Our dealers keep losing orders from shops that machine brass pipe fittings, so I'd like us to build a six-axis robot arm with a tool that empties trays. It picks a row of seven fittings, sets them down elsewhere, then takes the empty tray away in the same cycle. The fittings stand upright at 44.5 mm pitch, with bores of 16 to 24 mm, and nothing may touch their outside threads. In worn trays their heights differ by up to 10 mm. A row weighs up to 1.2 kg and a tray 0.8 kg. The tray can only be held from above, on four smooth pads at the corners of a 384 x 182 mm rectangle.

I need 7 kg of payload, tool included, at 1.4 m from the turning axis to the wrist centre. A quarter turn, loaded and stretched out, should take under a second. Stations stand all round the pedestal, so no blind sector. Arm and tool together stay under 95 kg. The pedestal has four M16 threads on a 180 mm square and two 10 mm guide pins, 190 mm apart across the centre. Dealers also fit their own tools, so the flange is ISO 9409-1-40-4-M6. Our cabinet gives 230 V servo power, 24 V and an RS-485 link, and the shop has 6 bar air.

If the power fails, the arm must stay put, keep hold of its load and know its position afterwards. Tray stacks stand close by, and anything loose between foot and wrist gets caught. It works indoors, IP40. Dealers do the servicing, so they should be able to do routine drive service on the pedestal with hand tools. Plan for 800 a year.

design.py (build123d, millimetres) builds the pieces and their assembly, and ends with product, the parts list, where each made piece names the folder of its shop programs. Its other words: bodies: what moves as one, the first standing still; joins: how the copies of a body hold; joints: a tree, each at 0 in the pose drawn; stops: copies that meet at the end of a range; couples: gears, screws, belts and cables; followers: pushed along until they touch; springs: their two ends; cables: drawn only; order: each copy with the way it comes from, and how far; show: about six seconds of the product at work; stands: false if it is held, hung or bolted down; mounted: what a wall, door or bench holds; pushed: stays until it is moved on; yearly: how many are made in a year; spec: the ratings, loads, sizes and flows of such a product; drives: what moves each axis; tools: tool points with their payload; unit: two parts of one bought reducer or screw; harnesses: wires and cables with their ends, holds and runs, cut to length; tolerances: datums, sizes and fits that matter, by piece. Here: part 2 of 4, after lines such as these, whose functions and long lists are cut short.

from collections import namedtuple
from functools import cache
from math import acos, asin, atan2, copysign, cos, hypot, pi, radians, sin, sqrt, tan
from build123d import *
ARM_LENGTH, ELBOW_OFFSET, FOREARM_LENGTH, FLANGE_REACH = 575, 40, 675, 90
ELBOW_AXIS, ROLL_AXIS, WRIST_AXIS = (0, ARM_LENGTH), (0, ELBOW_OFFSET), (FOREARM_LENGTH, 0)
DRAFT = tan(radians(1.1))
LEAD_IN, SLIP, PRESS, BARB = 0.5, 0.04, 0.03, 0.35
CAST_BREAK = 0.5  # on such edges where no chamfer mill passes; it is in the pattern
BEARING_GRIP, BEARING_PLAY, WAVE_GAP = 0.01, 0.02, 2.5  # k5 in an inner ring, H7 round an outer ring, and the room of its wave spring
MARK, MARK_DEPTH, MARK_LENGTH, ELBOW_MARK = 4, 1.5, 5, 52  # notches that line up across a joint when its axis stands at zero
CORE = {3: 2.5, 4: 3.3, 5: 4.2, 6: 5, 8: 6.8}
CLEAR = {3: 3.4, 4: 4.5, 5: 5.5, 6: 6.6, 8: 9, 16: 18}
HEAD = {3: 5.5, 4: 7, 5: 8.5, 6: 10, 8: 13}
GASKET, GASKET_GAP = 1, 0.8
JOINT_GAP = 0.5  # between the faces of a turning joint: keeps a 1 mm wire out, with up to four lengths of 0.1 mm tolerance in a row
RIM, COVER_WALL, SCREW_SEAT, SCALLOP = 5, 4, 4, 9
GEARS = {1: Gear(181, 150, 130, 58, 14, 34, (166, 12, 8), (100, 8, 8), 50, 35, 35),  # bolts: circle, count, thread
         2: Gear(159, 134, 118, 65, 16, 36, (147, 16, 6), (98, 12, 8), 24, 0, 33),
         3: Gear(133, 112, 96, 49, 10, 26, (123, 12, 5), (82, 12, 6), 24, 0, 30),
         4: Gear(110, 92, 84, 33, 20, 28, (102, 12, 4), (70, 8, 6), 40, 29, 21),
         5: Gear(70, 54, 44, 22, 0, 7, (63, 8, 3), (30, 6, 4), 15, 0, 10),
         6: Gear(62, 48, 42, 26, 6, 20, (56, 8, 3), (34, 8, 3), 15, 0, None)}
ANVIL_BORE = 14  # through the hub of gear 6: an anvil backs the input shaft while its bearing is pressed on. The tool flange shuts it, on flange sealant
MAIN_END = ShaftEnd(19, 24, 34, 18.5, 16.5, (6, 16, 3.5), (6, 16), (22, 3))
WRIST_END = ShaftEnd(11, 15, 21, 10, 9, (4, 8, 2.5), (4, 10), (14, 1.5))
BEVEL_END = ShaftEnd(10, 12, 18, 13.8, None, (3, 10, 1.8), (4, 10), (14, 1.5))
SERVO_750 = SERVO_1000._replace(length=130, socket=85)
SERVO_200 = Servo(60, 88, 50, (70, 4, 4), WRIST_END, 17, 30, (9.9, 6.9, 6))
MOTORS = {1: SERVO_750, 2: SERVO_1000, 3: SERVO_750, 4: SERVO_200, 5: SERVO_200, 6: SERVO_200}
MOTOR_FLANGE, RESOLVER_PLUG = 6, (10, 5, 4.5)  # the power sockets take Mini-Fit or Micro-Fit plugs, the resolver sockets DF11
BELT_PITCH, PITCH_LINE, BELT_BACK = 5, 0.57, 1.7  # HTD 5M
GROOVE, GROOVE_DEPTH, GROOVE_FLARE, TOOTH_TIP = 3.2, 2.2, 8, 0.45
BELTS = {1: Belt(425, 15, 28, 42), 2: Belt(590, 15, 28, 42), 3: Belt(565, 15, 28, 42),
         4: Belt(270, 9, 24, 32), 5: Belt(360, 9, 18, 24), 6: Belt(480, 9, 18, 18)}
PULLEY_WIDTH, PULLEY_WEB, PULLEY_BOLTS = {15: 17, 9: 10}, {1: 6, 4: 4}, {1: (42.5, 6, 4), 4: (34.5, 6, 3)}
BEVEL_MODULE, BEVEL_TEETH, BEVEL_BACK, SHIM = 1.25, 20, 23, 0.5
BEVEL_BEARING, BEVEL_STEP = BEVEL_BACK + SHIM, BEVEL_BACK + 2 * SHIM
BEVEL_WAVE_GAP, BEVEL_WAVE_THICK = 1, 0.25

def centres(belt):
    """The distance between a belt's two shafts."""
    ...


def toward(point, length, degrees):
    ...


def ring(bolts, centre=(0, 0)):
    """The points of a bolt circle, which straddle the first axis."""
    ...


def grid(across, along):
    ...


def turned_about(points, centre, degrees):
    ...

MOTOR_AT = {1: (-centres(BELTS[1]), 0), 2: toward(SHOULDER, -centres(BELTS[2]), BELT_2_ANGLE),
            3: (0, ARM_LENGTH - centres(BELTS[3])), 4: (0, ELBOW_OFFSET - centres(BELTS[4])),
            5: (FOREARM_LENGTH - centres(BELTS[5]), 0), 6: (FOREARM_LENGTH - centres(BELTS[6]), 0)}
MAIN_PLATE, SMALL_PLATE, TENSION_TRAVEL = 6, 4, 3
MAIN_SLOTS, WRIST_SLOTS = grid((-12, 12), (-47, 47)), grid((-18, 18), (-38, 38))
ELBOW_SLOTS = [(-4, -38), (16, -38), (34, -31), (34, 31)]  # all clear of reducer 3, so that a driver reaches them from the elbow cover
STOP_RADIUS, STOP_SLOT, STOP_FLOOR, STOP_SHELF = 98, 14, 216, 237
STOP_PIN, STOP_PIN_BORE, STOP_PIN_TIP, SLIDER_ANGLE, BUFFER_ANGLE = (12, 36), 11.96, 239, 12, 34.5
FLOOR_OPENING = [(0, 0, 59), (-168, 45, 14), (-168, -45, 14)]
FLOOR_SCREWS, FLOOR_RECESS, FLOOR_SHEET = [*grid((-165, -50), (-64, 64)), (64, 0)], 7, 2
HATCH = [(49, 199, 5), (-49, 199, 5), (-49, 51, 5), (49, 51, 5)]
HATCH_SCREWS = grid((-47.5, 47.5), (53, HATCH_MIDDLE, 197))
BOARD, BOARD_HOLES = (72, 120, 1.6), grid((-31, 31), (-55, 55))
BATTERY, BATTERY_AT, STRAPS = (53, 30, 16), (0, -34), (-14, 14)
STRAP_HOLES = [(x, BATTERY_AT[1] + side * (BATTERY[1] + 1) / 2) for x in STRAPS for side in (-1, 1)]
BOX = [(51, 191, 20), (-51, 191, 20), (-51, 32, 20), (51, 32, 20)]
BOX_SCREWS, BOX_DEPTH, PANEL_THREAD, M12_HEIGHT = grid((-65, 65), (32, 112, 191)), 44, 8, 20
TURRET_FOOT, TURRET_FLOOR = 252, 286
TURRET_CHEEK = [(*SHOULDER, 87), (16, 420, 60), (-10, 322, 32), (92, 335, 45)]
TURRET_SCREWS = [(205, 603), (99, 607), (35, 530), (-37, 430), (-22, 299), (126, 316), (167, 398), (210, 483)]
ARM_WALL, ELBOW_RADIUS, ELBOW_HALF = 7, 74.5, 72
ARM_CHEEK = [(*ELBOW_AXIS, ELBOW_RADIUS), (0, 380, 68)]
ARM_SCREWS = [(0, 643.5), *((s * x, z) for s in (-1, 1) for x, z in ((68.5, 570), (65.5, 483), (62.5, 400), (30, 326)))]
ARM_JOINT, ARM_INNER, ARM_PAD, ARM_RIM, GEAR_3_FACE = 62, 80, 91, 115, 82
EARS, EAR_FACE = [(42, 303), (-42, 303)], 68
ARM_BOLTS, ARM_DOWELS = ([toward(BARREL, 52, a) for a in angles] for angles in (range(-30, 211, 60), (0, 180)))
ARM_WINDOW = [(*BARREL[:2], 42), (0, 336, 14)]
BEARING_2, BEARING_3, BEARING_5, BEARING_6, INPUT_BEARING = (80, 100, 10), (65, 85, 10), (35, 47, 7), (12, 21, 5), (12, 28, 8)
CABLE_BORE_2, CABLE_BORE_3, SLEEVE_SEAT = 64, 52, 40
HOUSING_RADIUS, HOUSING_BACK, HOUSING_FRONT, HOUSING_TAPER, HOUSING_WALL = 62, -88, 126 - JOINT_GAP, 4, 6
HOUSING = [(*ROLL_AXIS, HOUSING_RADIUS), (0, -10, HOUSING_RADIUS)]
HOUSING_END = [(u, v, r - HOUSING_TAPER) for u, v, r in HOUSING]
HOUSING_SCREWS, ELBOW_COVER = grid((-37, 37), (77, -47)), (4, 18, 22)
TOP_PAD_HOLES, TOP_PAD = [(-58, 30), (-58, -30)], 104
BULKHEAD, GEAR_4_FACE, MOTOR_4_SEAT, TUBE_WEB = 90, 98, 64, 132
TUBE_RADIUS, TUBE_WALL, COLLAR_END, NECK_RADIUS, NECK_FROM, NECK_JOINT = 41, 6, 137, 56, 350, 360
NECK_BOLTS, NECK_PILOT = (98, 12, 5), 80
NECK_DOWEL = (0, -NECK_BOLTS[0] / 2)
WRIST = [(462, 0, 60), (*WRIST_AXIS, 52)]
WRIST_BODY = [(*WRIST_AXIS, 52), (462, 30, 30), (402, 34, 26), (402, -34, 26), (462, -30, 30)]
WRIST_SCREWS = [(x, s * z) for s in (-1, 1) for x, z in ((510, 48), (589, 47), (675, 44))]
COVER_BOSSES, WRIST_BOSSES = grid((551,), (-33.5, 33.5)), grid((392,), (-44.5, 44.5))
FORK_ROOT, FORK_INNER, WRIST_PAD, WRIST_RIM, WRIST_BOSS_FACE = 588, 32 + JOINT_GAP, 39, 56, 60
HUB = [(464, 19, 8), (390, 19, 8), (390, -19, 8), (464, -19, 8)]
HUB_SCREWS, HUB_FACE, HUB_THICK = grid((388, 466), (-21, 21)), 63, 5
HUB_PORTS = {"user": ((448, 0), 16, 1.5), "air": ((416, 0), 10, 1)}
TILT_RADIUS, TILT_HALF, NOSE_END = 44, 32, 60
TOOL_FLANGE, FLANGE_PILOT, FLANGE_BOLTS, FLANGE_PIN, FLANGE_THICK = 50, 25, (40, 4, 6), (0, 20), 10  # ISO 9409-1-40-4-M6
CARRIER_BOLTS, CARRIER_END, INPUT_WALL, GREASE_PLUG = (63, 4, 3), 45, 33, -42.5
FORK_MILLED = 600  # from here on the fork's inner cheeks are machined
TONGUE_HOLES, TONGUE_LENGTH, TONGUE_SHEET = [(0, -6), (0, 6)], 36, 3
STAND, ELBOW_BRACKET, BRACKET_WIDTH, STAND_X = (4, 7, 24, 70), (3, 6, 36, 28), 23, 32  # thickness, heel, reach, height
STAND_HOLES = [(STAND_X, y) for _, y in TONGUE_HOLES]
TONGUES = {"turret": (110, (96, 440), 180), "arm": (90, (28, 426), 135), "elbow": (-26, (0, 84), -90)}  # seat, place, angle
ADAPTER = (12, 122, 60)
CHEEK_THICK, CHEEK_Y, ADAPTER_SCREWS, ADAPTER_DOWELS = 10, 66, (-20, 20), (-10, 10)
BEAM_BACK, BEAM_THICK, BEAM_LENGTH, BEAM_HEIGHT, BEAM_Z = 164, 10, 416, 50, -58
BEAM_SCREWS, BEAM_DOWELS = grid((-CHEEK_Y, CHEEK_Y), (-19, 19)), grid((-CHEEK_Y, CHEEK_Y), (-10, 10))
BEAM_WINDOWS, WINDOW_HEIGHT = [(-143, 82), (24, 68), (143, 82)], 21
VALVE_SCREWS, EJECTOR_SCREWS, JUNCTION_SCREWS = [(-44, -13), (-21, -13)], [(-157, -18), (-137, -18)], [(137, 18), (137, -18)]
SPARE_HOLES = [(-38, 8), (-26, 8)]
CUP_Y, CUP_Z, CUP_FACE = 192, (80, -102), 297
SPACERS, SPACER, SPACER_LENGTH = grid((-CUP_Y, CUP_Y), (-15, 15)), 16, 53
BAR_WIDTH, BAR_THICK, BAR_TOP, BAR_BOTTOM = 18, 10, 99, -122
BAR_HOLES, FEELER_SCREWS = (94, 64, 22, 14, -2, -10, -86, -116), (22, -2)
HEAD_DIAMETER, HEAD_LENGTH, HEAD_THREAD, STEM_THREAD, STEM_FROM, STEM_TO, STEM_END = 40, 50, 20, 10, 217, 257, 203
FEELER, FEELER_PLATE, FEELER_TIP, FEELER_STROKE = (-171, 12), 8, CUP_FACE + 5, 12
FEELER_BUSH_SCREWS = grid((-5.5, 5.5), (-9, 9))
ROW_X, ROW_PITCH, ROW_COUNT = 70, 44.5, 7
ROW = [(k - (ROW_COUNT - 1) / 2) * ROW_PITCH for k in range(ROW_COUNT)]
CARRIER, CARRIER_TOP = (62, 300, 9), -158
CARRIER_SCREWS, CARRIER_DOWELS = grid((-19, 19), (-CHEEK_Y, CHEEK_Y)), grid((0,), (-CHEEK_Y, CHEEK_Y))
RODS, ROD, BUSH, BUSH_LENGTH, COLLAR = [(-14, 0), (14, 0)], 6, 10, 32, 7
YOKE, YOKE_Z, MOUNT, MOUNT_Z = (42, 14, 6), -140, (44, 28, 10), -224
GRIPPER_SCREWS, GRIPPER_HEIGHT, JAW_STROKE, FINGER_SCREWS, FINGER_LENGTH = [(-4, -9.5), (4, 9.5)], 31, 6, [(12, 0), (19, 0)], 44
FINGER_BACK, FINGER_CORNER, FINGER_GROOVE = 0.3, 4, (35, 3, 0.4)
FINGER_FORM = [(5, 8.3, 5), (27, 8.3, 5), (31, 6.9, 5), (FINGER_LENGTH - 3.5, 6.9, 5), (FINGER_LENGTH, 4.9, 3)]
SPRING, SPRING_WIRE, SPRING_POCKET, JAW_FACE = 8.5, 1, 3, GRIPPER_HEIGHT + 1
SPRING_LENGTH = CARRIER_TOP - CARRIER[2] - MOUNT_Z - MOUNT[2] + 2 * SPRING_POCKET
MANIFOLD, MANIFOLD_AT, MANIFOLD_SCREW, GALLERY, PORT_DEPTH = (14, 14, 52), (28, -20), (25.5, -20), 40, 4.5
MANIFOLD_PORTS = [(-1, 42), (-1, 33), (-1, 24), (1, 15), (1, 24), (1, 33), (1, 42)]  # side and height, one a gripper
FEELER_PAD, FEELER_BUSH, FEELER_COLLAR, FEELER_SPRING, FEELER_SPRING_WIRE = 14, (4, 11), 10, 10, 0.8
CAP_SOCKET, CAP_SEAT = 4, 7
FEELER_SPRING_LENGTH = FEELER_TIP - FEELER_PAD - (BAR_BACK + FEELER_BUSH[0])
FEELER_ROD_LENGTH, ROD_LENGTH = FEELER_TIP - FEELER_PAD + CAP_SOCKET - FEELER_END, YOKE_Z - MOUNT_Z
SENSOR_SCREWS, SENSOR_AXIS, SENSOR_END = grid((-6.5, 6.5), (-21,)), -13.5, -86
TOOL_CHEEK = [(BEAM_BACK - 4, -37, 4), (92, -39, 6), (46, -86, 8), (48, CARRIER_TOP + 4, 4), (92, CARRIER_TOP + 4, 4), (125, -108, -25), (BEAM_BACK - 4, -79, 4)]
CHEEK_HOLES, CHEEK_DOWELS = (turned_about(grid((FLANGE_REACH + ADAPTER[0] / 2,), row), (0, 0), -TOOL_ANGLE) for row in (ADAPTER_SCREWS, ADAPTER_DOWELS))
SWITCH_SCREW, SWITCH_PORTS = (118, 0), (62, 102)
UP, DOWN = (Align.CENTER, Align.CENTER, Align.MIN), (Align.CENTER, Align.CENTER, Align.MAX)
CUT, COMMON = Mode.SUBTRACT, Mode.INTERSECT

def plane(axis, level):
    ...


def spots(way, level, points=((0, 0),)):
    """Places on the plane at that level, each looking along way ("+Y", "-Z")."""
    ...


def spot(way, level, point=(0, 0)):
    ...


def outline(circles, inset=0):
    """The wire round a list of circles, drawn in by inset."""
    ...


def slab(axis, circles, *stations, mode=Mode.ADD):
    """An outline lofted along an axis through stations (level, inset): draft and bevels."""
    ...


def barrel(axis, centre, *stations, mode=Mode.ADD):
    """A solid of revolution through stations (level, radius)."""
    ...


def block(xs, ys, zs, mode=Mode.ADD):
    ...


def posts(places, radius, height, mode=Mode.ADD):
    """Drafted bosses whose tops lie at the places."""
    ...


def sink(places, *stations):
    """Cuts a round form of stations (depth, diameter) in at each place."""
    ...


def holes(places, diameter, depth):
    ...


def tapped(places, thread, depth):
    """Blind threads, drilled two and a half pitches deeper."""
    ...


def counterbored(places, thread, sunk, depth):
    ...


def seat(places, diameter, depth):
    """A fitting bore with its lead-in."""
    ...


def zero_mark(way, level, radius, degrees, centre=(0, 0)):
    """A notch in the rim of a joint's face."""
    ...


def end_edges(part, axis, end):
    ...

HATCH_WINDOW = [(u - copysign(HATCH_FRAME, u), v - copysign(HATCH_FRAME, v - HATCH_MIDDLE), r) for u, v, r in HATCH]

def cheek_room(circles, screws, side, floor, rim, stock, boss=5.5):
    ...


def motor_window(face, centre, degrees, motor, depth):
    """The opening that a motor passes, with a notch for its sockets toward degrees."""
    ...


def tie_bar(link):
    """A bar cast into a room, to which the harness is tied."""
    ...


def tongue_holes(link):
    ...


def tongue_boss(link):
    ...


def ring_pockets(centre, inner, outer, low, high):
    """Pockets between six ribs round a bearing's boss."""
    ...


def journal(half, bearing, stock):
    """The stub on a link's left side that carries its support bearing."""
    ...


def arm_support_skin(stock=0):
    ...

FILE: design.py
def arm_support_room(stock=0):
    floor = ARM_INNER + ARM_WALL
    with BuildPart() as room:
        add(cheek_room(ARM_CHEEK, ARM_SCREWS, 1, floor - 1, ARM_RIM, stock))
        slab("Y", tongue_boss("arm"), (ARM_INNER, -0.5), (TONGUES["arm"][0] + stock, 0), mode=CUT)
        slab("Y", ARM_WINDOW, (55, 0), (floor, -1))
        posts(spots("+Y", floor + 5.5, [ELBOW_AXIS]), 47, 7, CUT)
        barrel("Y", ELBOW_AXIS, (65, 37), (floor + 6, 37.6))
        add(ring_pockets(ELBOW_AXIS, 48, 61.5, ELBOW_HALF + 5, floor + 3))
    return room.part


def make_arm_support():
    with BuildPart() as support:
        add(arm_support_skin())
        add(arm_support_room(), mode=CUT)
        seat(spots("-Y", ELBOW_HALF + JOINT_GAP, [ELBOW_AXIS]), BEARING_3[1] + BEARING_PLAY, BEARING_3[2] + 3 - JOINT_GAP + WAVE_GAP)
        counterbored(spots("+Y", ARM_INNER + 10, ARM_BOLTS), 6, 8, 28)
        holes(spots("+Y", EAR_FACE, EARS), CLEAR[8], EAR_FACE - ARM_JOINT)
        seat(spots("-Y", ARM_JOINT, ARM_DOWELS), 6, 9)
        tapped(spots("+Y", ARM_RIM, ARM_SCREWS), 4, 9)
        tapped(spots("+Y", TONGUES["arm"][0], tongue_holes("arm")), 4, 7)
    return support.part


def elbow_housing_skin(stock=0):
    nose = [HOUSING[0], (0, ELBOW_OFFSET - 1, HOUSING_RADIUS)]
    with BuildPart() as skin:
        loft([Face(plane("X", x) * outline(circles)) for x, circles in
              ((HOUSING_BACK - stock, HOUSING_END), (BULKHEAD + 3, HOUSING), (HOUSING_FRONT - 4, nose), (HOUSING_FRONT + stock, nose))], ruled=True)
        barrel("Y", (0, 0), (-ELBOW_HALF - stock, ELBOW_RADIUS - 0.4), (0, ELBOW_RADIUS + 1), (ELBOW_HALF + stock, ELBOW_RADIUS - 0.4))
        fillet([e for e in skin.edges() if 1 < abs((e @ 0.5).Y) < HOUSING_RADIUS and e.geom_type != GeomType.LINE
                and all(abs(hypot((e @ t).X, (e @ t).Z) - ELBOW_RADIUS) < 1.1 for t in (0.2, 0.8))], 7)
        journal(ELBOW_HALF, BEARING_3, stock)
        slab("Z", [(*hole, 10) for hole in TOP_PAD_HOLES], (76, -1.5), (TOP_PAD + stock, 0))
    return skin.part


MOTOR_4_SCREWS = turned_about(ELBOW_SLOTS, MOTOR_AT[4], 90)


def elbow_housing_room(stock=0):
    gear = GEARS[3]
    shoulder = gear.flange_to - GEAR_3_FACE
    with BuildPart() as room:
        slab("X", HOUSING, (HOUSING_BACK - 3, HOUSING_TAPER + RIM), (BULKHEAD + 1, HOUSING_WALL))
        barrel("Y", (0, 0), (-70, 70), (shoulder + 10, 70), mode=CUT)
        barrel("Y", (0, 0), (-ELBOW_HALF - stock - 1, gear.flange / 2 + 1 - stock), (shoulder - stock, gear.flange / 2 + 1 - stock),
               (shoulder - stock, gear.pilot / 2 - stock), (shoulder + 10, gear.pilot / 2 - stock), (shoulder + 10, 68),
               (ELBOW_HALF - 7, 68), (ELBOW_HALF - 7, CABLE_BORE_3 / 2 - stock), (ELBOW_HALF + 16, CABLE_BORE_3 / 2 - stock))
        posts(spots("-X", HOUSING_BACK - 4, HOUSING_SCREWS), 5.5, 20, CUT)
        posts(spots("-X", BULKHEAD - 1.5, [ROLL_AXIS]), GEARS[4].hub / 2 + 1, 5, CUT)
        for y, z in MOTOR_4_SCREWS:
            slab("X", [(y, z, 4.6), (copysign(62, y), z, 4.6)], (MOTOR_4_SEAT + 4, 0), (BULKHEAD + 2, 0), mode=CUT)
        posts(spots("-X", MOTOR_4_SEAT - stock, MOTOR_4_SCREWS), 4.3, 7, CUT)
        level, (_, height), _ = TONGUES["elbow"]
        block((level, level + 14), (-12, 12), (height - 5, 100), CUT)
        floor, well = GEAR_4_FACE + 2 + stock, GEARS[4].flange / 2 + 1.5 - stock
        barrel("X", ROLL_AXIS, (80, 27), (floor, 27), (floor, well), (HOUSING_FRONT + stock + 1, well))
    return room.part


def make_elbow_housing():
    shoulder = GEARS[3].flange_to - GEAR_3_FACE
    with BuildPart() as housing:
        add(elbow_housing_skin())
        add(elbow_housing_room(), mode=CUT)
        seat(spots("-Y", shoulder), GEARS[3].pilot, 5)
        holes(spots("-Y", shoulder, ring(GEARS[3].case_bolts)), 5, 10)
        seat(spots("+X", GEAR_4_FACE + 2, [ROLL_AXIS]), GEARS[4].hub, 2)
        sink(spots("-X", BULKHEAD, ring(GEARS[4].hub_bolts, ROLL_AXIS)), (-2, 13), (0, 13), (0, CLEAR[6]), (GEAR_4_FACE - BULKHEAD, CLEAR[6]))
        tapped(spots("-X", MOTOR_4_SEAT, MOTOR_4_SCREWS), 4, 9.5)
        tapped(spots("-X", HOUSING_BACK, HOUSING_SCREWS), 4, 9)
        tapped(spots("-X", TONGUES["elbow"][0], tongue_holes("elbow")), 4, 7.5)
        tapped(spots("+Z", TOP_PAD, TOP_PAD_HOLES), 4, 8)
        zero_mark("-Y", -ELBOW_HALF, ELBOW_RADIUS - 0.4, ELBOW_MARK)
        zero_mark("+X", HOUSING_FRONT, HOUSING_RADIUS, 0, ROLL_AXIS)
    return housing.part


def forearm_tube_skin(stock=0):
    back, pilot = HOUSING_FRONT + JOINT_GAP - stock, (NECK_PILOT - 3 * SLIP) / 2 + stock
    with BuildPart() as skin:
        with BuildSketch() as profile:
            Polygon((back, 0), (NECK_JOINT + 3 + stock, 0), (NECK_JOINT + 3 + stock, pilot - LEAD_IN), (NECK_JOINT + 3 + stock - LEAD_IN, pilot),
                    (NECK_JOINT + stock, pilot), (NECK_JOINT + stock, NECK_RADIUS), (NECK_FROM, NECK_RADIUS), (NECK_FROM, TUBE_RADIUS),
                    (COLLAR_END + 5, TUBE_RADIUS), (COLLAR_END, HOUSING_RADIUS), (back, HOUSING_RADIUS), align=None)
            for corner, radius in (((COLLAR_END + 5, TUBE_RADIUS), 9), ((COLLAR_END, HOUSING_RADIUS), 3), ((NECK_FROM, TUBE_RADIUS), 3)):
                fillet(profile.vertices().sort_by_distance((*corner, 0))[0], radius)
        revolve(axis=Axis.X)
        with BuildSketch(Plane.XZ):  # ribs
            for side in (-1, 1):
                Polygon(*[(x, side * z) for x, z in ((128, 38), (152, 38), (140, 64), (128, 64))][::side], align=None)
        extrude(amount=4, both=True)
    return skin.part


def forearm_tube_room(stock=0):
    pilot, floor, bore = GEARS[4].pilot / 2 - stock, GEAR_4_FACE + GEARS[4].length - 1 - stock, SLEEVE_SEAT / 2 - stock
    with BuildPart() as room:
        barrel("X", (0, 0), (HOUSING_FRONT - stock, pilot), (floor, pilot), (floor, bore + 5), (TUBE_WEB - stock, bore + 5), (TUBE_WEB - stock, bore), (TUBE_WEB + 7, bore),
               (TUBE_WEB + 7, TUBE_RADIUS - TUBE_WALL - 5), (TUBE_WEB + 14, TUBE_RADIUS - TUBE_WALL), (NECK_JOINT + 6, TUBE_RADIUS - TUBE_WALL))
    return room.part


def make_forearm_tube():
    with BuildPart() as tube:
        add(forearm_tube_skin())
        add(forearm_tube_room(), mode=CUT)
        seat(spots("-X", HOUSING_FRONT + JOINT_GAP), GEARS[4].pilot, 3)
        tapped(spots("-X", HOUSING_FRONT + JOINT_GAP, ring(GEARS[4].case_bolts)), 4, 9.1)
        holes(spots("+X", NECK_JOINT, ring(NECK_BOLTS)), CLEAR[5], NECK_JOINT - NECK_FROM)
        seat(spots("+X", NECK_JOINT, [NECK_DOWEL]), 4, 7)
        zero_mark("-X", HOUSING_FRONT + JOINT_GAP, HOUSING_RADIUS, 0)
        zero_mark("+X", NECK_JOINT, NECK_RADIUS, 0)
    return tube.part


def wrist_fork_skin(stock=0):
    with BuildPart() as skin:
        rim = WRIST_RIM + stock
        slab("Y", WRIST_BODY, (-rim, stock * DRAFT), (0, -WRIST_RIM * DRAFT), (rim, stock * DRAFT))
        barrel("X", (0, 0), (377, NECK_RADIUS - 2), (381, 65), (387, 72), (395, 76), (410, 79), (450, 90), (740, 90), mode=COMMON)
        barrel("X", (0, 0), (NECK_JOINT - stock, NECK_RADIUS), (391, NECK_RADIUS - 0.5))
        block((FORK_ROOT, FORK_MILLED), (-FORK_INNER, FORK_INNER), (-70, 70), CUT)
        chamfer(skin.edges().filter_by_position(Axis.X, FORK_ROOT - 1, FORK_MILLED - 1).filter_by(Axis.Z, reverse=True), CAST_BREAK)
        block((FORK_MILLED, 740), (stock - FORK_INNER, FORK_INNER - stock), (-70, 70), CUT)
        slab("Z", HUB, (50, -0.5), (HUB_FACE + stock, 0))
        posts(spots("+Y", WRIST_BOSS_FACE, WRIST_BOSSES) + spots("-Y", -WRIST_BOSS_FACE, WRIST_BOSSES), 4, 12)
        posts(spots("-Z", -66, [(410, 38)]), 6, 9)
        sides = skin.edges().group_by(Axis.Y)
        chamfer(sides[0] + sides[-1] + end_edges(skin, Axis.Z, 0), CAST_BREAK)
    return skin.part


def wrist_fork_room(stock=0):
    with BuildPart() as room:
        slab("Y", WRIST_BODY, (2 - FORK_INNER, RIM), (FORK_INNER - 2, RIM))
        block((FORK_ROOT - RIM, 740), (-40, 40), (-70, 70), CUT)
        barrel("X", (0, 0), (NECK_JOINT - stock - 1, 33), (395, 30))
        tie_bar("wrist")
        slab("Z", [(u - copysign(8, u - 427), v - copysign(9, v), r) for u, v, r in HUB], (45, 0), (HUB_FACE + stock + 1, 0))
        for side, way, axis in ((-1, "-Y", 5), (1, "+Y", 6)):
            add(cheek_room(WRIST, WRIST_SCREWS, side, WRIST_PAD - 1, WRIST_RIM, stock, 7.5))
            posts(spots(way, side * (WRIST_PAD + stock), [WRIST_AXIS]), 35, 2 + stock, CUT)
            posts(spots(way, side * (WRIST_PAD + stock), turned_about(WRIST_SLOTS, MOTOR_AT[axis], 0)), 4, 2 + stock, CUT)
            barrel("Y", WRIST_AXIS, (side * (FORK_INNER - stock - 1), GEARS[5].pilot / 2 - stock), (side * 45, GEARS[5].pilot / 2 - stock))
            motor_window(plane("Y", side * 35 + 10), MOTOR_AT[axis], 90, SERVO_200, 20)
            barrel("Y", MOTOR_AT[axis], (-side * 25, 29), (-side * 45, 29))
    return room.part


def make_wrist_fork():
    with BuildPart() as fork:
        add(wrist_fork_skin())
        add(wrist_fork_room(), mode=CUT)
        seat(spots("-X", NECK_JOINT), NECK_PILOT, 4)
        tapped(spots("-X", NECK_JOINT, ring(NECK_BOLTS)), 5, 11.5)
        seat(spots("-X", NECK_JOINT, [NECK_DOWEL]), 4, 7)
        zero_mark("-X", NECK_JOINT, NECK_RADIUS, 0)
        with BuildSketch(Plane.XY.offset(WRIST[1][2] - MARK_DEPTH)):  # zero mark of axis 5
            with Locations((FOREARM_LENGTH, -FORK_INNER)):
                SlotOverall(2 * MARK_LENGTH, MARK, rotation=90)
        extrude(amount=5, mode=CUT)
        tapped(spots("+Z", HUB_FACE, HUB_SCREWS[:2]), 3, 6)
        holes(spots("+Z", HUB_FACE, HUB_SCREWS[2:]), 3, 2 * RIM)  # the front pair is tapped through the roof
        for side, way, axis, bolts in ((-1, "-Y", 5, GEARS[5].case_bolts), (1, "+Y", 6, CARRIER_BOLTS)):
            seat(spots(way, side * WRIST_PAD, [WRIST_AXIS]), GEARS[5].pilot, 3)
            holes(spots(way, side * WRIST_PAD, ring(bolts, WRIST_AXIS)), 3, WRIST_PAD - FORK_INNER)
            holes(spots(way, side * WRIST_PAD, turned_about(WRIST_SLOTS, MOTOR_AT[axis], 0)), 4, WRIST_PAD - FORK_INNER + 2)
            tapped(spots(way, side * WRIST_RIM, WRIST_SCREWS), 4, 9)
            tapped(spots(way, side * WRIST_BOSS_FACE, WRIST_BOSSES), 3, 6)
    return fork.part


def tilt_housing_skin(stock=0):
    with BuildPart() as skin:
        barrel("Y", (0, 0), (-TILT_HALF - stock, TILT_RADIUS), (0, TILT_RADIUS + 0.7), (TILT_HALF + stock, TILT_RADIUS))
        barrel("X", (0, 0), (20, TILT_HALF - 0.5), (NOSE_END + stock, TILT_HALF - 0.5))
    return skin.part


def tilt_housing_room(stock=0):
    with BuildPart() as room:
        barrel("Y", (0, 0), (stock - 19, 21 - stock), (TILT_HALF + stock + 1, 21 - stock))
        bore = (INPUT_BEARING[1] + BEARING_PLAY) / 2 - stock
        barrel("X", (0, 0), (0, bore), (INPUT_WALL + stock, bore), (INPUT_WALL + stock, 20), (NOSE_END + stock + 1, 21))
    return room.part


GEAR_5_FACE = WRIST_PAD + GEARS[5].flange_to
GEAR_6_FACE = NOSE_END - GEARS[6].flange_from


def make_tilt_housing():
    output = GEARS[5].length - GEAR_5_FACE
    with BuildPart() as housing:
        add(tilt_housing_skin())
        add(tilt_housing_room(), mode=CUT)
        holes(spots("-Y", -TILT_HALF), GEARS[5].pilot + 2, TILT_HALF + output - 1.5)
        seat(spots("-Y", output - 1.5), GEARS[5].hub, 1.5)
        holes(spots("-Y", output, ring(GEARS[5].hub_bolts)), CLEAR[4], 5)
        seat(spots("+Y", TILT_HALF), BEARING_5[1] + BEARING_PLAY, BEARING_5[2] + WAVE_GAP)
        seat(spots("+X", INPUT_WALL), INPUT_BEARING[1] + BEARING_PLAY, INPUT_BEARING[2])
        sink(spots("-Z", GREASE_PLUG), (-3, 22), (0, 22), (0, 8), (-GREASE_PLUG, 8))
        zero_mark("-Y", -TILT_HALF, TILT_RADIUS, 90)
        zero_mark("+X", NOSE_END, TILT_HALF - 0.5, 90)
        seat(spots("+X", NOSE_END), GEARS[6].pilot, GEARS[6].flange_from + 1)
        tapped(spots("+X", NOSE_END, ring(GEARS[6].case_bolts)), 3, 7)
    return housing.part


# ---- Sheet pieces
def make_bottom_plate():
    with BuildPart() as plate:
        slab("Z", FLOOR_OPENING, (0, -10), (FLOOR_SHEET, -10))
        holes(spots("+Z", FLOOR_SHEET, FLOOR_SCREWS + STAND_HOLES), CLEAR[4], FLOOR_SHEET)
    return plate.part


def motor_plate(motor, slots, thickness):
    """Carries a motor; its slots run along X, the way in which the belt is tensioned."""
    thread = motor.bolts[2]
    bolts = [p for p in ring(motor.bolts) if not any(x / p[0] > 1 and y / p[1] > 1 for x, y in slots)]
    corners = [(*p, motor.side / 2 - abs(p[0])) for p in bolts] + [(*p, 1.4 * thread + 1) for p in slots]
    with BuildPart() as plate:
        with BuildSketch():
            add(Face(outline(sorted(corners, key=lambda c: atan2(c[1], c[0])))))
            Circle(motor.pilot / 2 + 0.1, mode=CUT)
            with Locations(*slots):
                SlotCenterToCenter(TENSION_TRAVEL, CLEAR[thread], mode=CUT)
        extrude(amount=thickness)
        holes(spots("+Z", thickness, ring(motor.bolts)), thread, thickness)
    return plate.part


def make_main_motor_plate():
    return motor_plate(SERVO_750, MAIN_SLOTS, MAIN_PLATE)


def make_elbow_motor_plate():
    return motor_plate(SERVO_200, ELBOW_SLOTS, SMALL_PLATE)


def make_wrist_motor_plate():
    return motor_plate(SERVO_200, WRIST_SLOTS, SMALL_PLATE)


def make_cable_tongue():
    with BuildPart() as tongue:
        with BuildSketch() as flat:
            Rectangle(11, 23)
            with Locations((TONGUE_LENGTH / 2, 0)):
                Rectangle(TONGUE_LENGTH, 13)
            with Locations((TONGUE_LENGTH, 0)):
                Rectangle(4, 19)
            fillet(flat.vertices(), 1.2)
        extrude(amount=TONGUE_SHEET)
        holes(spots("+Z", TONGUE_SHEET, TONGUE_HOLES), CLEAR[4], TONGUE_SHEET)
    return tongue.part


def angle_bracket(thick, heel, reach, height, hole):
    """A bent strip whose upright stands at reach from its two screws."""
    with BuildPart() as bracket:
        with BuildSketch(Plane.XZ) as side:
            Polygon((-heel, 0), (reach, 0), (reach, height), (reach - thick, height), (reach - thick, thick), (-heel, thick), align=None)
            fillet(side.vertices().sort_by_distance((reach - thick, thick, 0))[0], thick)
            fillet(side.vertices().sort_by_distance((reach, 0, 0))[0], 2 * thick)
        extrude(amount=BRACKET_WIDTH / 2, both=True)
        holes(spots("+Z", thick, TONGUE_HOLES), hole, thick)
    return bracket.part


def make_cable_stand():
    return angle_bracket(*STAND, 4)


def make_elbow_bracket():
    return angle_bracket(*ELBOW_BRACKET, CLEAR[4])


def gasket(circles, screws, width=RIM):
    with BuildPart() as seal:
        with BuildSketch():
            add(Face(outline(circles, 0.3)))
            add(Face(outline(circles, width)), mode=CUT)
            with Locations(*screws):
                Circle(5.4)
            add(Face(outline(circles, 0.4)), mode=COMMON)
            with Locations(*screws):
                Circle(2.1, mode=CUT)
        extrude(amount=GASKET)
    return seal.part


def make_turret_gasket():
    return gasket(TURRET_CHEEK, TURRET_SCREWS)


def make_arm_gasket():
    return gasket(ARM_CHEEK, ARM_SCREWS)


def make_elbow_gasket():
    return gasket(HOUSING_END, HOUSING_SCREWS)


def make_wrist_gasket():
    return gasket(WRIST, WRIST_SCREWS, RIM + 1)


def make_box_gasket():
    return gasket(BOX, BOX_SCREWS)


def make_hatch_gasket():
    with BuildPart() as seal:
        slab("Z", HATCH, (0, 0.3), (GASKET, 0.3))
        slab("Z", HATCH_WINDOW, (0, 0), (GASKET, 0), mode=CUT)
        holes(spots("+Z", GASKET, HATCH_SCREWS), CLEAR[4], GASKET)
    return seal.part


def make_measurement_board():
    with BuildPart() as board:
        with BuildSketch():
            Rectangle(*BOARD[:2])
            with Locations(*BOARD_HOLES):
                Circle(1.6, mode=CUT)
            with Locations(*STRAP_HOLES):
                Circle(2.15, mode=CUT)
        extrude(amount=BOARD[2])
    return board.part


# ---- Turned pieces of the arm
def barb(level, radius):
    """The lip that catches behind a bore, with its lead-in."""
    return (level - 2.5, radius - LEAD_IN), (level - 0.5, radius + BARB), (level, radius + BARB), (level, radius)


def cable_sleeve(diameter, bore, length):
    """Pressed into the turning link until its barb catches; guards the harness in a hollow gear."""
    grip = (SLEEVE_SEAT + 3 * PRESS) / 2
    with BuildPart() as sleeve:
        barrel("Z", (0, 0), *barb(-1, grip), (7, grip), (7, 22), (9, 22), (9, diameter / 2), (length, diameter / 2))
        sink(spots("-Z", 0), (-3.5, 37), (-3, 36), (1, 36), (6, bore), (length - LEAD_IN, bore), (length, bore + 2 * LEAD_IN))
    return sleeve.part


def make_cable_sleeve_1():
    return cable_sleeve(GEARS[1].hollow - 2, 28, 116)


def make_cable_sleeve_4():
    return cable_sleeve(GEARS[4].hollow - 2, 23, 71)


def cable_protector(bore, length):
    grip = (bore + 3 * PRESS) / 2
    with BuildPart() as protector:
        barrel("Z", (0, 0), *barb(-length, grip), (0, grip), (0, grip + 4), (3, grip + 4), (4, grip + 3))
        sink(spots("+Z", 4), (0, bore + 1), (3, bore - 5), (length + 5.5, bore - 5), (length + 6.5, bore - 3))
    return protector.part


def make_cable_protector_2():
    return cable_protector(CABLE_BORE_2, 22)


def make_cable_protector_3():
    return cable_protector(CABLE_BORE_3, 21)


def pulley_radius(teeth):
    return teeth * BELT_PITCH / 2 / pi - PITCH_LINE


def pulley_teeth(teeth):
    """The section of an HTD 5M pulley: round roots, flared flanks, rounded tips."""
    root, tips = pulley_radius(teeth) - GROOVE_DEPTH + GROOVE / 2, pulley_radius(teeth) - TOOTH_TIP
    mouth = GROOVE_FLARE + asin((GROOVE / 2 + TOOTH_TIP - root * sin(radians(GROOVE_FLARE))) / tips) * 180 / pi
    groove = (tips, -mouth, TOOTH_TIP), (root, 0, -GROOVE / 2), (tips, mouth, TOOTH_TIP)
    return Face(outline([(*toward((0, 0), reach, 360 * k / teeth + aside), r) for k in range(teeth) for reach, aside, r in groove]))


def key_slot(end):
    """The key's outline on the floor of its seat; the shoulder lies at z = 0."""
    width, length, depth = end.key
    return Plane.YZ.offset(end.seat / 2 - depth) * Face(outline([(0, (end.length - LEAD_IN + side * (length - width)) / 2, width / 2) for side in (-1, 1)]))


def key(end):
    return Solid.extrude(key_slot(end), (end.key[0], 0, 0))


def shaft_end(end):
    r, tip = (end.seat - SLIP / 2) / 2, end.length - LEAD_IN
    with BuildPart() as stub:
        barrel("Z", (0, 0), (0, r), (tip - LEAD_IN, r), (tip, r - LEAD_IN))
        add(key(end), mode=CUT)
    return stub.part


def end_thread(end, place):
    """Place, size and depth of the thread in a shaft's end."""
    return [place * Pos(0, 0, end.length - LEAD_IN)], *end.screw


def keyway(end):
    """Its width, and how far it reaches from the axis."""
    width, _, depth = end.key
    return width + SLIP / 2, end.seat / 2 + width - depth + 0.25


def keyed_bore(end):
    width, reach = keyway(end)
    holes(spots("+Z", 40), end.seat, 80)
    block((0, reach), (-width / 2, width / 2), (-40, 40), CUT)


def pulley(teeth, belt_width, end, flanged=False):
    """A keyed pulley about its middle plane, its hub toward -Z."""
    width = PULLEY_WIDTH[belt_width]
    with BuildPart() as wheel:
        extrude(pulley_teeth(teeth), width / 2, both=True)
        barrel("Z", (0, 0), (-end.middle, end.hub / 2), (0, end.hub / 2))
        if flanged:
            with Locations((0, 0, (width + 0.8) / 2), (0, 0, -(width + 0.8) / 2)):
                Cylinder(pulley_radius(teeth) + 2.5, 0.8)
        holes(spots("-Z", end.length - end.middle), end.seat + end.key[0] + 1, width)
        keyed_bore(end)
        seat(spots("-Z", -end.middle), end.seat, 1)
    return wheel.part


def hollow_pulley(axis):
    """Centred on a reducer's hollow input and screwed to its end."""
    width, web, shaft, bolts = PULLEY_WIDTH[BELTS[axis].width], PULLEY_WEB[axis], GEARS[axis].shaft, PULLEY_BOLTS[axis]
    with BuildPart() as wheel:
        extrude(pulley_teeth(BELTS[axis].large), width / 2, both=True)
        seat(spots("-Z", -width / 2), shaft, (width - web) / 2)
        holes(spots("-Z", web / 2), shaft + 1, width)
        Hole(GEARS[axis].hollow / 2)
        holes(spots("+Z", web / 2, ring(bolts)), CLEAR[bolts[2]], web)
    return wheel.part


def make_pulley_1():
    return hollow_pulley(1)


def make_main_pulley():
    return pulley(BELTS[2].large, BELTS[2].width, MAIN_END)


def make_pulley_4():
    return hollow_pulley(4)


def make_pulley_5():
    return pulley(BELTS[5].large, BELTS[5].width, WRIST_END)


def make_pulley_6():
    return pulley(BELTS[6].large, BELTS[6].width, WRIST_END)


def make_bevel_carrier():
    bore, _, width = BEARING_5
    stub, pilot = (bore + BEARING_GRIP) / 2, (GEARS[5].pilot - SLIP) / 2
    with BuildPart() as carrier:
        barrel("Z", (0, 0), (BEVEL_BEARING, stub - LEAD_IN), (BEVEL_BEARING + LEAD_IN, stub), (TILT_HALF, stub), (TILT_HALF, 19), (FORK_INNER + 1, 19),
               (FORK_INNER + 1, pilot - LEAD_IN), (FORK_INNER + 1 + LEAD_IN, pilot), (WRIST_PAD, pilot), (WRIST_PAD, 35),
               (WRIST_PAD + 4, 35), (WRIST_PAD + 4, 15), (CARRIER_END, 15))
        Hole(9.25)
        for mouth, room in ((spot("+Z", CARRIER_END), BEVEL_WAVE_GAP), (spot("-Z", BEVEL_BEARING), 0)):
            seat([mouth], BEARING_6[1] + BEARING_PLAY / 2, BEARING_6[2] + room)
        holes(spots("-Z", WRIST_PAD, ring(CARRIER_BOLTS)), CLEAR[3], 4)
    return carrier.part


BEVEL_SHAFT_ENDS = [(BEVEL_END, spot("-Z", BEVEL_STEP)), (WRIST_END, spot("+Z", WRIST_PAD + SERVO_200.pulley - WRIST_END.middle))]


def make_bevel_shaft():
    r, collar = (BEARING_6[0] + BEARING_GRIP) / 2, BEVEL_SHAFT_ENDS[1][1].position.Z
    with BuildPart() as spindle:
        barrel("Z", (0, 0), (BEVEL_STEP, r - LEAD_IN), (BEVEL_STEP + LEAD_IN, r), (CARRIER_END, r), (CARRIER_END, 7.25), (collar, 7.25))
        for end, place in BEVEL_SHAFT_ENDS:
            add(place * shaft_end(end))
            tapped(*end_thread(end, place))
    return spindle.part


def make_bevel_spacer():
    return round_piece((BEVEL_BEARING + BEARING_6[2], 7.25), (CARRIER_END - BEARING_6[2], 7.25), bore=BEARING_6[0] + 0.1)


def make_stop_slider():
    with BuildPart() as slider:
        with BuildSketch() as sector:
            Circle(STOP_RADIUS + STOP_SLOT / 2 - 0.1)
            Circle(STOP_RADIUS - STOP_SLOT / 2 + 0.1, mode=CUT)
            Polygon((0, 0), *(toward((0, 0), 2 * STOP_RADIUS, side * SLIDER_ANGLE) for side in (-1, 1)), align=None, mode=COMMON)
            fillet(sector.vertices(), 1.5)
        extrude(amount=TURRET_FOOT - 0.5 - STOP_FLOOR)
    return slider.part


def tool_flange_blank():
    r = TOOL_FLANGE / 2
    return round_piece((-FLANGE_THICK - 1.5, r), (-LEAD_IN, r), (0, r - LEAD_IN))


def make_tool_flange():
    with BuildPart() as flange:  # ISO 9409-1-40-4-M6
        add(tool_flange_blank())
        seat(spots("+Z", 0), FLANGE_PILOT, 6)
        seat(spots("-Z", -FLANGE_THICK - 1.5), GEARS[6].hub, 1.5)
        holes(spots("+Z", 0, ring(FLANGE_BOLTS)), 6, FLANGE_THICK + 2)
        seat(spots("+Z", 0, [FLANGE_PIN]), 6, 7)
        counterbored(spots("+Z", 0, ring(GEARS[6].hub_bolts)), 3, 5, FLANGE_THICK)
        zero_mark("-Z", -FLANGE_THICK - 2.5, TOOL_FLANGE / 2, 90)
    return flange.part

def make_wrist_hub():
    with BuildPart() as hub:
        slab("Z", HUB, (0, 0), (HUB_THICK, 0))
        holes(spots("+Z", HUB_THICK, HUB_SCREWS), CLEAR[3], HUB_THICK)
        for place, thread, _ in HUB_PORTS.values():
            holes(spots("+Z", HUB_THICK, [place]), thread, HUB_THICK)
    return hub.part


# ---- Pieces of the tool
def make_tool_adapter():
    thick, length, width = ADAPTER
    pilot = (FLANGE_PILOT - SLIP) / 2
    with BuildPart() as adapter:  # ISO 9409-1-40-4-M6
        Box(length, width, thick, align=UP)
        barrel("Z", (0, 0), (-4, pilot - LEAD_IN), (LEAD_IN - 4, pilot), (1, pilot))
        counterbored(spots("+Z", thick, ring(FLANGE_BOLTS)), 6, 4, thick)
        seat(spots("-Z", 0, [FLANGE_PIN]), 6.1, 7)
        for way, side in (("+X", 1), ("-X", -1)):
            tapped(spots(way, side * length / 2, grid(ADAPTER_SCREWS, (thick / 2,))), 6, 12)
            seat(spots(way, side * length / 2, grid(ADAPTER_DOWELS, (thick / 2,))), 4, 9)
    return adapter.part


def make_tool_cheek():
    half = CHEEK_THICK / 2
    with BuildPart() as cheek:
        slab("Y", TOOL_CHEEK, (-half, 0), (half, 0))
        holes(spots("+Y", half, [(70, -114)]), 34, CHEEK_THICK)
        holes(spots("+Y", half, CHEEK_HOLES), CLEAR[6], CHEEK_THICK)
        holes(spots("+Y", half, CHEEK_DOWELS), 4, CHEEK_THICK)
        seat(spots("-Z", CARRIER_TOP, [(ROW_X, 0)]), 4, 9)
        tapped(spots("+X", BEAM_BACK, [(0, BEAM_Z + z) for _, z in BEAM_SCREWS[:2]]), 5, 11.5)
        seat(spots("+X", BEAM_BACK, [(0, BEAM_Z + z) for _, z in BEAM_DOWELS[:2]]), 4, 9)
        tapped(spots("-Z", CARRIER_TOP, [(ROW_X + x, 0) for x, _ in CARRIER_SCREWS[::2]]), 5, 12.5)
        tapped(spots("+Z", BEAM_Z + BEAM_HEIGHT / 2, [SWITCH_SCREW]), 4, 9)
    return cheek.part


def make_cross_beam():
    with BuildPart() as beam:
        with BuildSketch() as face:
            Rectangle(BEAM_LENGTH, BEAM_HEIGHT)
            chamfer(face.vertices(), 5)
            for centre, length in BEAM_WINDOWS:
                with Locations((centre, 0)):
                    SlotOverall(length, WINDOW_HEIGHT, mode=CUT)
        extrude(amount=BEAM_THICK)
        holes(spots("+Z", BEAM_THICK, BEAM_SCREWS + SPACERS), CLEAR[5], BEAM_THICK)
        holes(spots("+Z", BEAM_THICK, BEAM_DOWELS), 4, BEAM_THICK)
        holes(spots("+Z", BEAM_THICK, VALVE_SCREWS + EJECTOR_SCREWS + JUNCTION_SCREWS + SPARE_HOLES), 3, BEAM_THICK)
    return beam.part


def make_end_bar():
    with BuildPart() as bar:
        with BuildSketch() as face:
            with Locations((0, (BAR_TOP + BAR_BOTTOM) / 2)):
                Rectangle(BAR_WIDTH, BAR_TOP - BAR_BOTTOM)
            chamfer(face.vertices(), 4)
        extrude(amount=BAR_THICK)
        holes(spots("+Z", BAR_THICK, grid((0,), CUP_Z)), STEM_THREAD, BAR_THICK)
        holes(spots("+Z", BAR_THICK, grid((0,), BAR_HOLES)), 4, BAR_THICK)
        holes(spots("+Z", BAR_THICK, [(0, BEAM_Z + z) for _, z in SPACERS[:2]]), CLEAR[5], BAR_THICK)
    return bar.part


def make_spacer():
    with BuildPart() as spacer:
        Cylinder(SPACER / 2, SPACER_LENGTH, align=UP)
        tapped([spot("-Z", 0), spot("+Z", SPACER_LENGTH)], 5, 11.5)
    return spacer.part


def make_centring_head():
    r = HEAD_DIAMETER / 2
    with BuildPart() as head:
        with BuildSketch(Plane.XZ) as profile:
            Polygon((0, 0), (r - 2, 0), (r, 2), (r, 32), (13, HEAD_LENGTH), (0, HEAD_LENGTH), align=None)
            fillet(profile.vertices().sort_by_distance((r, 32, 0))[0], 30)
        revolve(axis=Axis.Z)
        sink(spots("+Z", HEAD_LENGTH), (0, 14), (HEAD_LENGTH - HEAD_THREAD, 14), (HEAD_LENGTH - HEAD_THREAD, STEM_THREAD), (HEAD_LENGTH, STEM_THREAD))
    return head.part


def make_feeler_plate():
    across = -CUP_Y - FEELER[0]
    with BuildPart() as plate:
        with BuildSketch() as face:
            with Locations((-8, -5)):
                Rectangle(44, 44)
            chamfer(face.vertices(), 4)
        extrude(amount=-FEELER_PLATE)
        holes(spots("+Z", 0), 10.2, FEELER_PLATE)
        holes(spots("+Z", 0, FEELER_BUSH_SCREWS + SENSOR_SCREWS), 3, FEELER_PLATE)
        holes(spots("+Z", 0, [(across, z - FEELER[1]) for z in FEELER_SCREWS]), CLEAR[4], FEELER_PLATE)
    return plate.part


def make_feeler_rod():
    with BuildPart() as rod:
        Cylinder(ROD / 2, FEELER_ROD_LENGTH, align=UP)
        tapped([spot("-Z", 0), spot("+Z", FEELER_ROD_LENGTH)], 3, 7)
    return rod.part


def make_feeler_stop():
    return round_piece((0, 4), (FEELER_SPRING_LENGTH - FEELER_STROKE, 4), bore=ROD + 0.1)  # a loose sleeve inside the spring


def rod_cap(diameter, length):
    """Sits over an end of the feeler's rod, held by a sunk screw."""
    with BuildPart() as cap:
        barrel("Z", (0, 0), (0, diameter / 2), (length - LEAD_IN, diameter / 2), (length, diameter / 2 - LEAD_IN))
        holes(spots("-Z", 0), ROD + 0.1, CAP_SOCKET)
        counterbored(spots("+Z", length), 3, length - CAP_SEAT, length)
    return cap.part


def make_feeler_pad():
    return rod_cap(15, FEELER_PAD)


def make_feeler_collar():
    return rod_cap(20, FEELER_COLLAR)


def make_rod_collar():
    with BuildPart() as collar:
        barrel("Z", (0, 0), (0, 6.5), (COLLAR - LEAD_IN, 6.5), (COLLAR, 6.5 - LEAD_IN))
        seat(spots("+Z", COLLAR), ROD - PRESS, COLLAR)
    return collar.part


def coil(outer, wire, length):
    with BuildPart() as spring:
        Cylinder(outer / 2, length, align=UP)
        Hole(outer / 2 - wire)
    return spring.part


def make_feeler_spring():
    return coil(FEELER_SPRING, FEELER_SPRING_WIRE, FEELER_SPRING_LENGTH)


def make_gripper_spring():
    return coil(SPRING, SPRING_WIRE, SPRING_LENGTH)


def make_gripper_carrier():
    with BuildPart() as carrier:
        Box(*CARRIER, align=DOWN)
        seat(spots("+Z", 0, [(x, y) for y in ROW for x, _ in RODS]), BUSH, CARRIER[2])
        holes(spots("-Z", -CARRIER[2], grid((0,), ROW)), SPRING + 0.5, SPRING_POCKET)
        holes(spots("+Z", 0, CARRIER_SCREWS), CLEAR[5], CARRIER[2])
        holes(spots("+Z", 0, CARRIER_DOWELS), 4, CARRIER[2])
        holes(spots("+Z", 0, [MANIFOLD_SCREW]), CLEAR[3], CARRIER[2])
    return carrier.part


def make_guide_bush():
    r = (BUSH + PRESS) / 2
    with BuildPart() as bush:
        barrel("Z", (0, 0), (-BUSH_LENGTH, r - 0.6), (LEAD_IN - BUSH_LENGTH, r - 0.1), (-CARRIER[2] - 1, r - 0.1), (-CARRIER[2], r), (0, r), (0, 7.5), (4, 7.5))
        seat(spots("-Z", -BUSH_LENGTH), ROD + 0.06, BUSH_LENGTH + 4)
    return bush.part


def make_guide_rod():
    with BuildPart() as rod:
        Cylinder(ROD / 2, ROD_LENGTH, align=UP)
        tapped(spots("+Z", ROD_LENGTH), 3, 7)
    return rod.part


def make_yoke():
    with BuildPart() as yoke:
        Box(*YOKE, align=UP)
        holes(spots("+Z", YOKE[2], RODS), CLEAR[3], YOKE[2])
        holes(spots("+Z", YOKE[2]), 5, YOKE[2])
    return yoke.part


def make_yoke_stop():
    pin = (5 + PRESS) / 2
    with BuildPart() as stop:
        barrel("Z", (0, 0), (CARRIER_TOP - YOKE_Z, 6), (0, 6), (0, pin), (5 - LEAD_IN, pin), (5, pin - LEAD_IN))
    return stop.part


def make_gripper_mount():
    with BuildPart() as mount:
        Box(*MOUNT, align=UP)
        seat(spots("+Z", MOUNT[2], [*RODS, (0, 0)]), ROD - PRESS, MOUNT[2])
        holes(spots("+Z", MOUNT[2]), SPRING + 0.5, SPRING_POCKET)
        counterbored(spots("+Z", MOUNT[2], GRIPPER_SCREWS), 3, 4, MOUNT[2])
    return mount.part


def finger_section(z, reach, half):
    with BuildSketch(Plane.XY.offset(z)) as section:
        with Locations(((FINGER_BACK + reach) / 2, 0)):
            Rectangle(reach - FINGER_BACK, 2 * half)
        fillet(section.vertices().group_by(Axis.X)[-1], FINGER_CORNER + half - FINGER_FORM[0][2])
    return section.sketch


def make_finger():
    height, width, depth = FINGER_GROOVE
    with BuildPart() as finger:
        block((FINGER_BACK, 23), (-5, 5), (0, 5))
        loft([finger_section(*station) for station in FINGER_FORM], ruled=True)
        holes(spots("+Y", 5, [(FINGER_FORM[2][1] + width / 2 - depth, height)]), width, 10)
        holes(spots("+Z", 5, FINGER_SCREWS), CLEAR[3], 5)
    return finger.part


def make_manifold():
    with BuildPart() as manifold:
        Box(*MANIFOLD, align=UP)
        sink(spots("+Z", MANIFOLD[2]), (0, 5), (6, 5), (6, CORE[5]), (GALLERY, CORE[5]))
        for side, z in MANIFOLD_PORTS:
            tapped(spots("+Y" if side > 0 else "-Y", side * MANIFOLD[1] / 2, [(0, z)]), 5, PORT_DEPTH)
        tapped(spots("-Z", 0, [(MANIFOLD_SCREW[0] - MANIFOLD_AT[0], 0)]), 3, 8)
    return manifold.part


# ---- Bought pieces
@cache
def cap_screw(thread, length):
    with BuildPart() as screw:
        r, head = thread / 2, HEAD[thread] / 2
        barrel("Z", (0, 0), (-length, r - 0.4), (0.4 - length, r), (0, r), (0, head), (0.9 * thread, head), (thread, 0.9 * head))
        with BuildSketch(Plane.XY.offset(thread)):
            RegularPolygon(0.4 * thread, 6, major_radius=False)
        extrude(amount=-0.55 * thread, mode=CUT)
    return screw.part


def round_piece(*stations, bore=0):
    with BuildPart() as piece:
        barrel("Z", (0, 0), *stations)
        if bore:
            holes(spots("+Z", stations[-1][0]), bore, stations[-1][0] - stations[0][0])
    return piece.part


def dowel(diameter, length):
    r = diameter / 2
    return round_piece((0, r - 0.5), (0.5, r), (length - 0.5, r), (length, r - 0.5))


def wave_spring(bearing, room=WAVE_GAP, thick=0.5, waves=4, inside=0.92):
    """Bears on a bearing's outer ring; it stands a little higher than its room."""
    outer, rise = bearing[1] / 2 - 0.3, room + 0.3 - thick
    rims = [Edge.make_spline([Vector(*toward((0, 0), r, a), rise * (1 + cos(radians(waves * a))) / 2 - 0.15) for a in range(0, 360, 15)], periodic=True)
            for r in (inside * outer, outer)]
    return Solid.extrude(Face.make_surface_from_curves(*rims), (0, 0, thick))


def end_washer(end):
    return round_piece((0, end.washer[0] / 2), (end.washer[1], end.washer[0] / 2), bore=CLEAR[end.screw[0]])


def damper(diameter, height, thread, length):
    return round_piece((-length, thread / 2), (0, thread / 2), (0, diameter / 2), (height - 2, diameter / 2), (height, diameter / 2 - 2))


def hexagon(level, flats, height):
    with BuildSketch(Plane.XY.offset(level)) as nut:
        RegularPolygon(flats / 2, 6, major_radius=False)
    extrude(nut.sketch, height)


def foot_bolt():
    with BuildPart() as bolt:
        hexagon(0, 24, 10)
        barrel("Z", (0, 0), (0, 12), (1.5, 14), (8.5, 14), (10, 12), mode=COMMON)
        barrel("Z", (0, 0), (-50, 7.4), (-49.4, 8), (0, 8))
    return bolt.part


def lock_nut():
    with BuildPart() as nut:
        hexagon(0, 16, 5)
        Hole(STEM_THREAD / 2)
    return nut.part


def race_form(bearing, play=0):
    """The outside of an inner ring, with the row of balls as a band that runs in the outer ring."""
    bore, outside, width = bearing
    r, balls = ((bore + share * (outside - bore)) / 2 + play for share in (0.32, 0.7))
    return (0, r), (0.3 * width - play, r), (0.3 * width - play, balls), (0.7 * width + play, balls), (0.7 * width + play, r), (width, r)


def inner_ring(bearing):
    return round_piece(*race_form(bearing), bore=bearing[0])


def outer_ring(bearing):
    r, width = bearing[1] / 2, bearing[2]
    with BuildPart() as race:
        barrel("Z", (0, 0), (0, r - 0.3), (0.3, r), (width - 0.3, r), (width, r - 0.3))
        barrel("Z", (0, 0), *race_form(bearing, SLIP), mode=CUT)
    return race.part


def gear_level(axis, share):
    """The z of a share of a reducer's length, counted from the face of its hub."""
    return GEARS[axis].length * (share if axis < 5 else 1 - share)


def gear_hub_form(axis, play=0):
    """The hub of a reducer, with its main bearing as a band that runs in the case."""
    gear, gap = GEARS[axis], play / GEARS[axis].length
    r, band = (gear.hub - SLIP) / 2 + play, (gear.hub + gear.pilot) / 4 + play
    form = (0, r), (0.3 - gap, r), (0.3 - gap, band), (0.55 + gap, band), (0.55 + gap, r), (0.8 + gap if play else 0.62, r)
    return [(gear_level(axis, share), radius) for share, radius in form]


def gear_case(axis):
    gear = GEARS[axis]
    r, flange = (gear.pilot - SLIP) / 2, gear.flange / 2
    back = [(4 * (axis < 5), r), (gear.flange_from, r)] if gear.flange_from else []
    with BuildPart() as case:
        barrel("Z", (0, 0), *back, (gear.flange_from, flange), (gear.flange_to, flange), (gear.flange_to, r),
               (gear.length - 2.5, r), (gear.length - 2, r - LEAD_IN))
        barrel("Z", (0, 0), *gear_hub_form(axis, SLIP), mode=CUT)
        Hole(gear.shaft / 2 + SLIP)
        holes(spots("+Z", gear.flange_to, ring(gear.case_bolts)), CLEAR[gear.case_bolts[2]], gear.flange_to - gear.flange_from)
        if axis == 6:
            zero_mark("+Z", gear.flange_to, flange, 90)
    return case.part


def hub_threads(axis):
    return spots("-Z" if axis < 5 else "+Z", gear_level(axis, 0), ring(GEARS[axis].hub_bolts))


def gear_hub(axis):
    gear = GEARS[axis]
    with BuildPart() as hub:
        barrel("Z", (0, 0), *gear_hub_form(axis))
        barrel("Z", (0, 0), *((gear_level(axis, share), gear.shaft / 2 + SLIP) for share in (0.4 * (axis > 4), 1)), mode=CUT)
        holes(hub_threads(axis), gear.hub_bolts[2], 2.4 * gear.hub_bolts[2])
        if axis == 6:
            Hole(ANVIL_BORE / 2)
    return hub.part


def input_end(axis):
    """The keyed end of a solid input shaft, and where its shoulder lies."""
    if axis == 6:
        return BEVEL_END, spot("-Z", BEVEL_STEP - GEAR_6_FACE)
    return MOTORS[axis].end, spot("-Z", MOTORS[axis].end.middle - GEARS[axis].pulley)


def input_threads(axis):
    if axis in PULLEY_BOLTS:
        return spots("-Z", PULLEY_WEB[axis] / 2 - GEARS[axis].pulley, ring(PULLEY_BOLTS[axis])), PULLEY_BOLTS[axis][2], 8
    return end_thread(*input_end(axis))


def gear_input(axis):
    """The input shaft with its cam and the toothed member that rolls in the case."""
    gear = GEARS[axis]
    r, cam = (gear.shaft - SLIP / 2) / 2, gear.hub / 2 - 0.5
    a, b = sorted(gear_level(axis, share) for share in (0.62 + SLIP / gear.length, 0.8))
    inside = (a, r), (a, cam), (b, cam), (b, r), (gear.length - 2 if axis < 5 else gear.length / 2, r)
    with BuildPart() as shaft:
        if gear.hollow:
            tip = PULLEY_WEB[axis] / 2 - gear.pulley
            add(round_piece((tip, r - LEAD_IN), (tip + LEAD_IN, r), *inside, bore=gear.hollow))
        else:
            end, place = input_end(axis)
            step = shoulder = place.position.Z
            if axis == 6:
                shoulder, grip = step - SHIM + INPUT_BEARING[2], (INPUT_BEARING[0] + BEARING_GRIP) / 2
                barrel("Z", (0, 0), (step, grip - LEAD_IN), (step + LEAD_IN, grip), (shoulder, grip))
            barrel("Z", (0, 0), (shoulder, r), *inside)
            add(place * shaft_end(end))
        holes(*input_threads(axis))
    return shaft.part


def rotor_form(motor, play=0):
    """Shaft, magnet drum, brake disc and resolver rotor."""
    r, gap, n = motor.end.shoulder / 2 + play, 12 * max(play, 0), -motor.length
    drum, disc = 0.26 * motor.side + gap, 0.36 * motor.side + gap
    return ((n + 5 - gap, r + 3 + gap), (0.88 * n + gap, r + 3 + gap), (0.88 * n + gap, r), (0.76 * n - play, r), (0.76 * n - play, disc),
            (0.73 * n + play, disc), (0.73 * n + play, r), (0.6 * n - gap, r), (0.6 * n - gap, drum), (0.16 * n + gap, drum),
            (0.16 * n + gap, r), (motor.pulley - motor.end.middle, r))


def motor_sockets(motor):
    """Where the power and the resolver plug go in: side by side, mouths toward the motor's tail."""
    x = motor.side / 2 + 1.5 + motor.plug[1] / 2
    return [(x, side * (motor.plug[0] / 2 + 0.8), -motor.socket) for side in (1, -1)]


def motor_case(motor):
    half = motor.side / 2
    with BuildPart() as case:
        with BuildSketch():
            RectangleRounded(motor.side, motor.side, motor.side / 10)
        extrude(amount=-MOTOR_FLANGE)
        with BuildSketch():
            RegularPolygon(half - 0.5, 8, major_radius=False, rotation=22.5)
        extrude(amount=-0.68 * motor.length)
        barrel("Z", (0, 0), (-motor.length, half - 8), (-0.82 * motor.length, half - 7), (-0.82 * motor.length, half - 3),
               (-1, half - 3), (-1, motor.pilot / 2), (3, motor.pilot / 2))
        block((half - 2, half + motor.plug[1] + 3), (-motor.plug[0] - 2, motor.plug[0] + 2), (-motor.socket, 16 - motor.socket))
        for mouth, plug in zip(motor_sockets(motor), (motor.plug, RESOLVER_PLUG)):
            with Locations(mouth):
                Box(plug[1] + 0.2, plug[0] + 0.2, plug[2], align=UP, mode=CUT)
        barrel("Z", (0, 0), *rotor_form(motor, 0.04), mode=CUT)
        holes(spots("+Z", 0, ring(motor.bolts)), CLEAR[motor.bolts[2]], MOTOR_FLANGE)
    return case.part


def rotor_end(motor):
    return motor.end, spot("+Z", motor.pulley - motor.end.middle)


def motor_rotor(motor):
    end, place = rotor_end(motor)
    with BuildPart() as rotor:
        barrel("Z", (0, 0), *rotor_form(motor, -SLIP / 4))
        add(place * shaft_end(end))
        holes(*end_thread(end, place))
    return rotor.part


def timing_belt(axis):
    belt = BELTS[axis]
    wheels = [(0, 0, pulley_radius(belt.small) + 0.03), (centres(belt), 0, pulley_radius(belt.large) + 0.03)]
    with BuildPart() as band:
        slab("Z", wheels, (-belt.width / 2, -BELT_BACK), (belt.width / 2, -BELT_BACK))
        slab("Z", wheels, (-belt.width, 0), (belt.width, 0), mode=CUT)
    return band.part


def bevel_gear():
    """A mitre gear, its cone's apex at the origin."""
    r, lean = BEVEL_MODULE * BEVEL_TEETH / 2, BEVEL_MODULE * sqrt(0.5)
    flank = [(-1.25, 0.6), (-0.5, 0.85), (0, 1.08), (1.1, 1.85)]  # height in modules, half the gap
    gap = [Vector(r + h * lean, side * w, r - h * lean) for side in (1, -1) for h, w in flank[::side]]
    with BuildPart() as gear:
        barrel("Z", (0, 0), (0.72 * (r - lean), 0.72 * (r + lean)), (r - lean, r + lean), (r + 2 * lean, r - 2 * lean), (r + 2 * lean, BEVEL_END.hub / 2),
               (BEVEL_BACK - 1, BEVEL_END.hub / 2), (BEVEL_BACK - 1, 7.25), (BEVEL_BACK, 7.25))
        barrel("Z", (0, 0), (0.72 * (r - lean) - 0.1, 0.72 * (r + lean) - 0.1), (BEVEL_STEP - BEVEL_END.length, 7.6), mode=CUT)
        with PolarLocations(0, BEVEL_TEETH):
            add(Solid.make_loft([Wire.make_polygon([p * f for p in gap]) for f in (0.6, 1.1)], ruled=True), mode=CUT)
        keyed_bore(BEVEL_END)
    return gear.part


def battery():
    with BuildPart() as pack:
        with BuildSketch(Plane.YZ):
            with Locations((0, BATTERY[2] / 2)):
                RectangleRounded(*BATTERY[1:], 7)
        extrude(amount=BATTERY[0] / 2, both=True)
    return pack.part
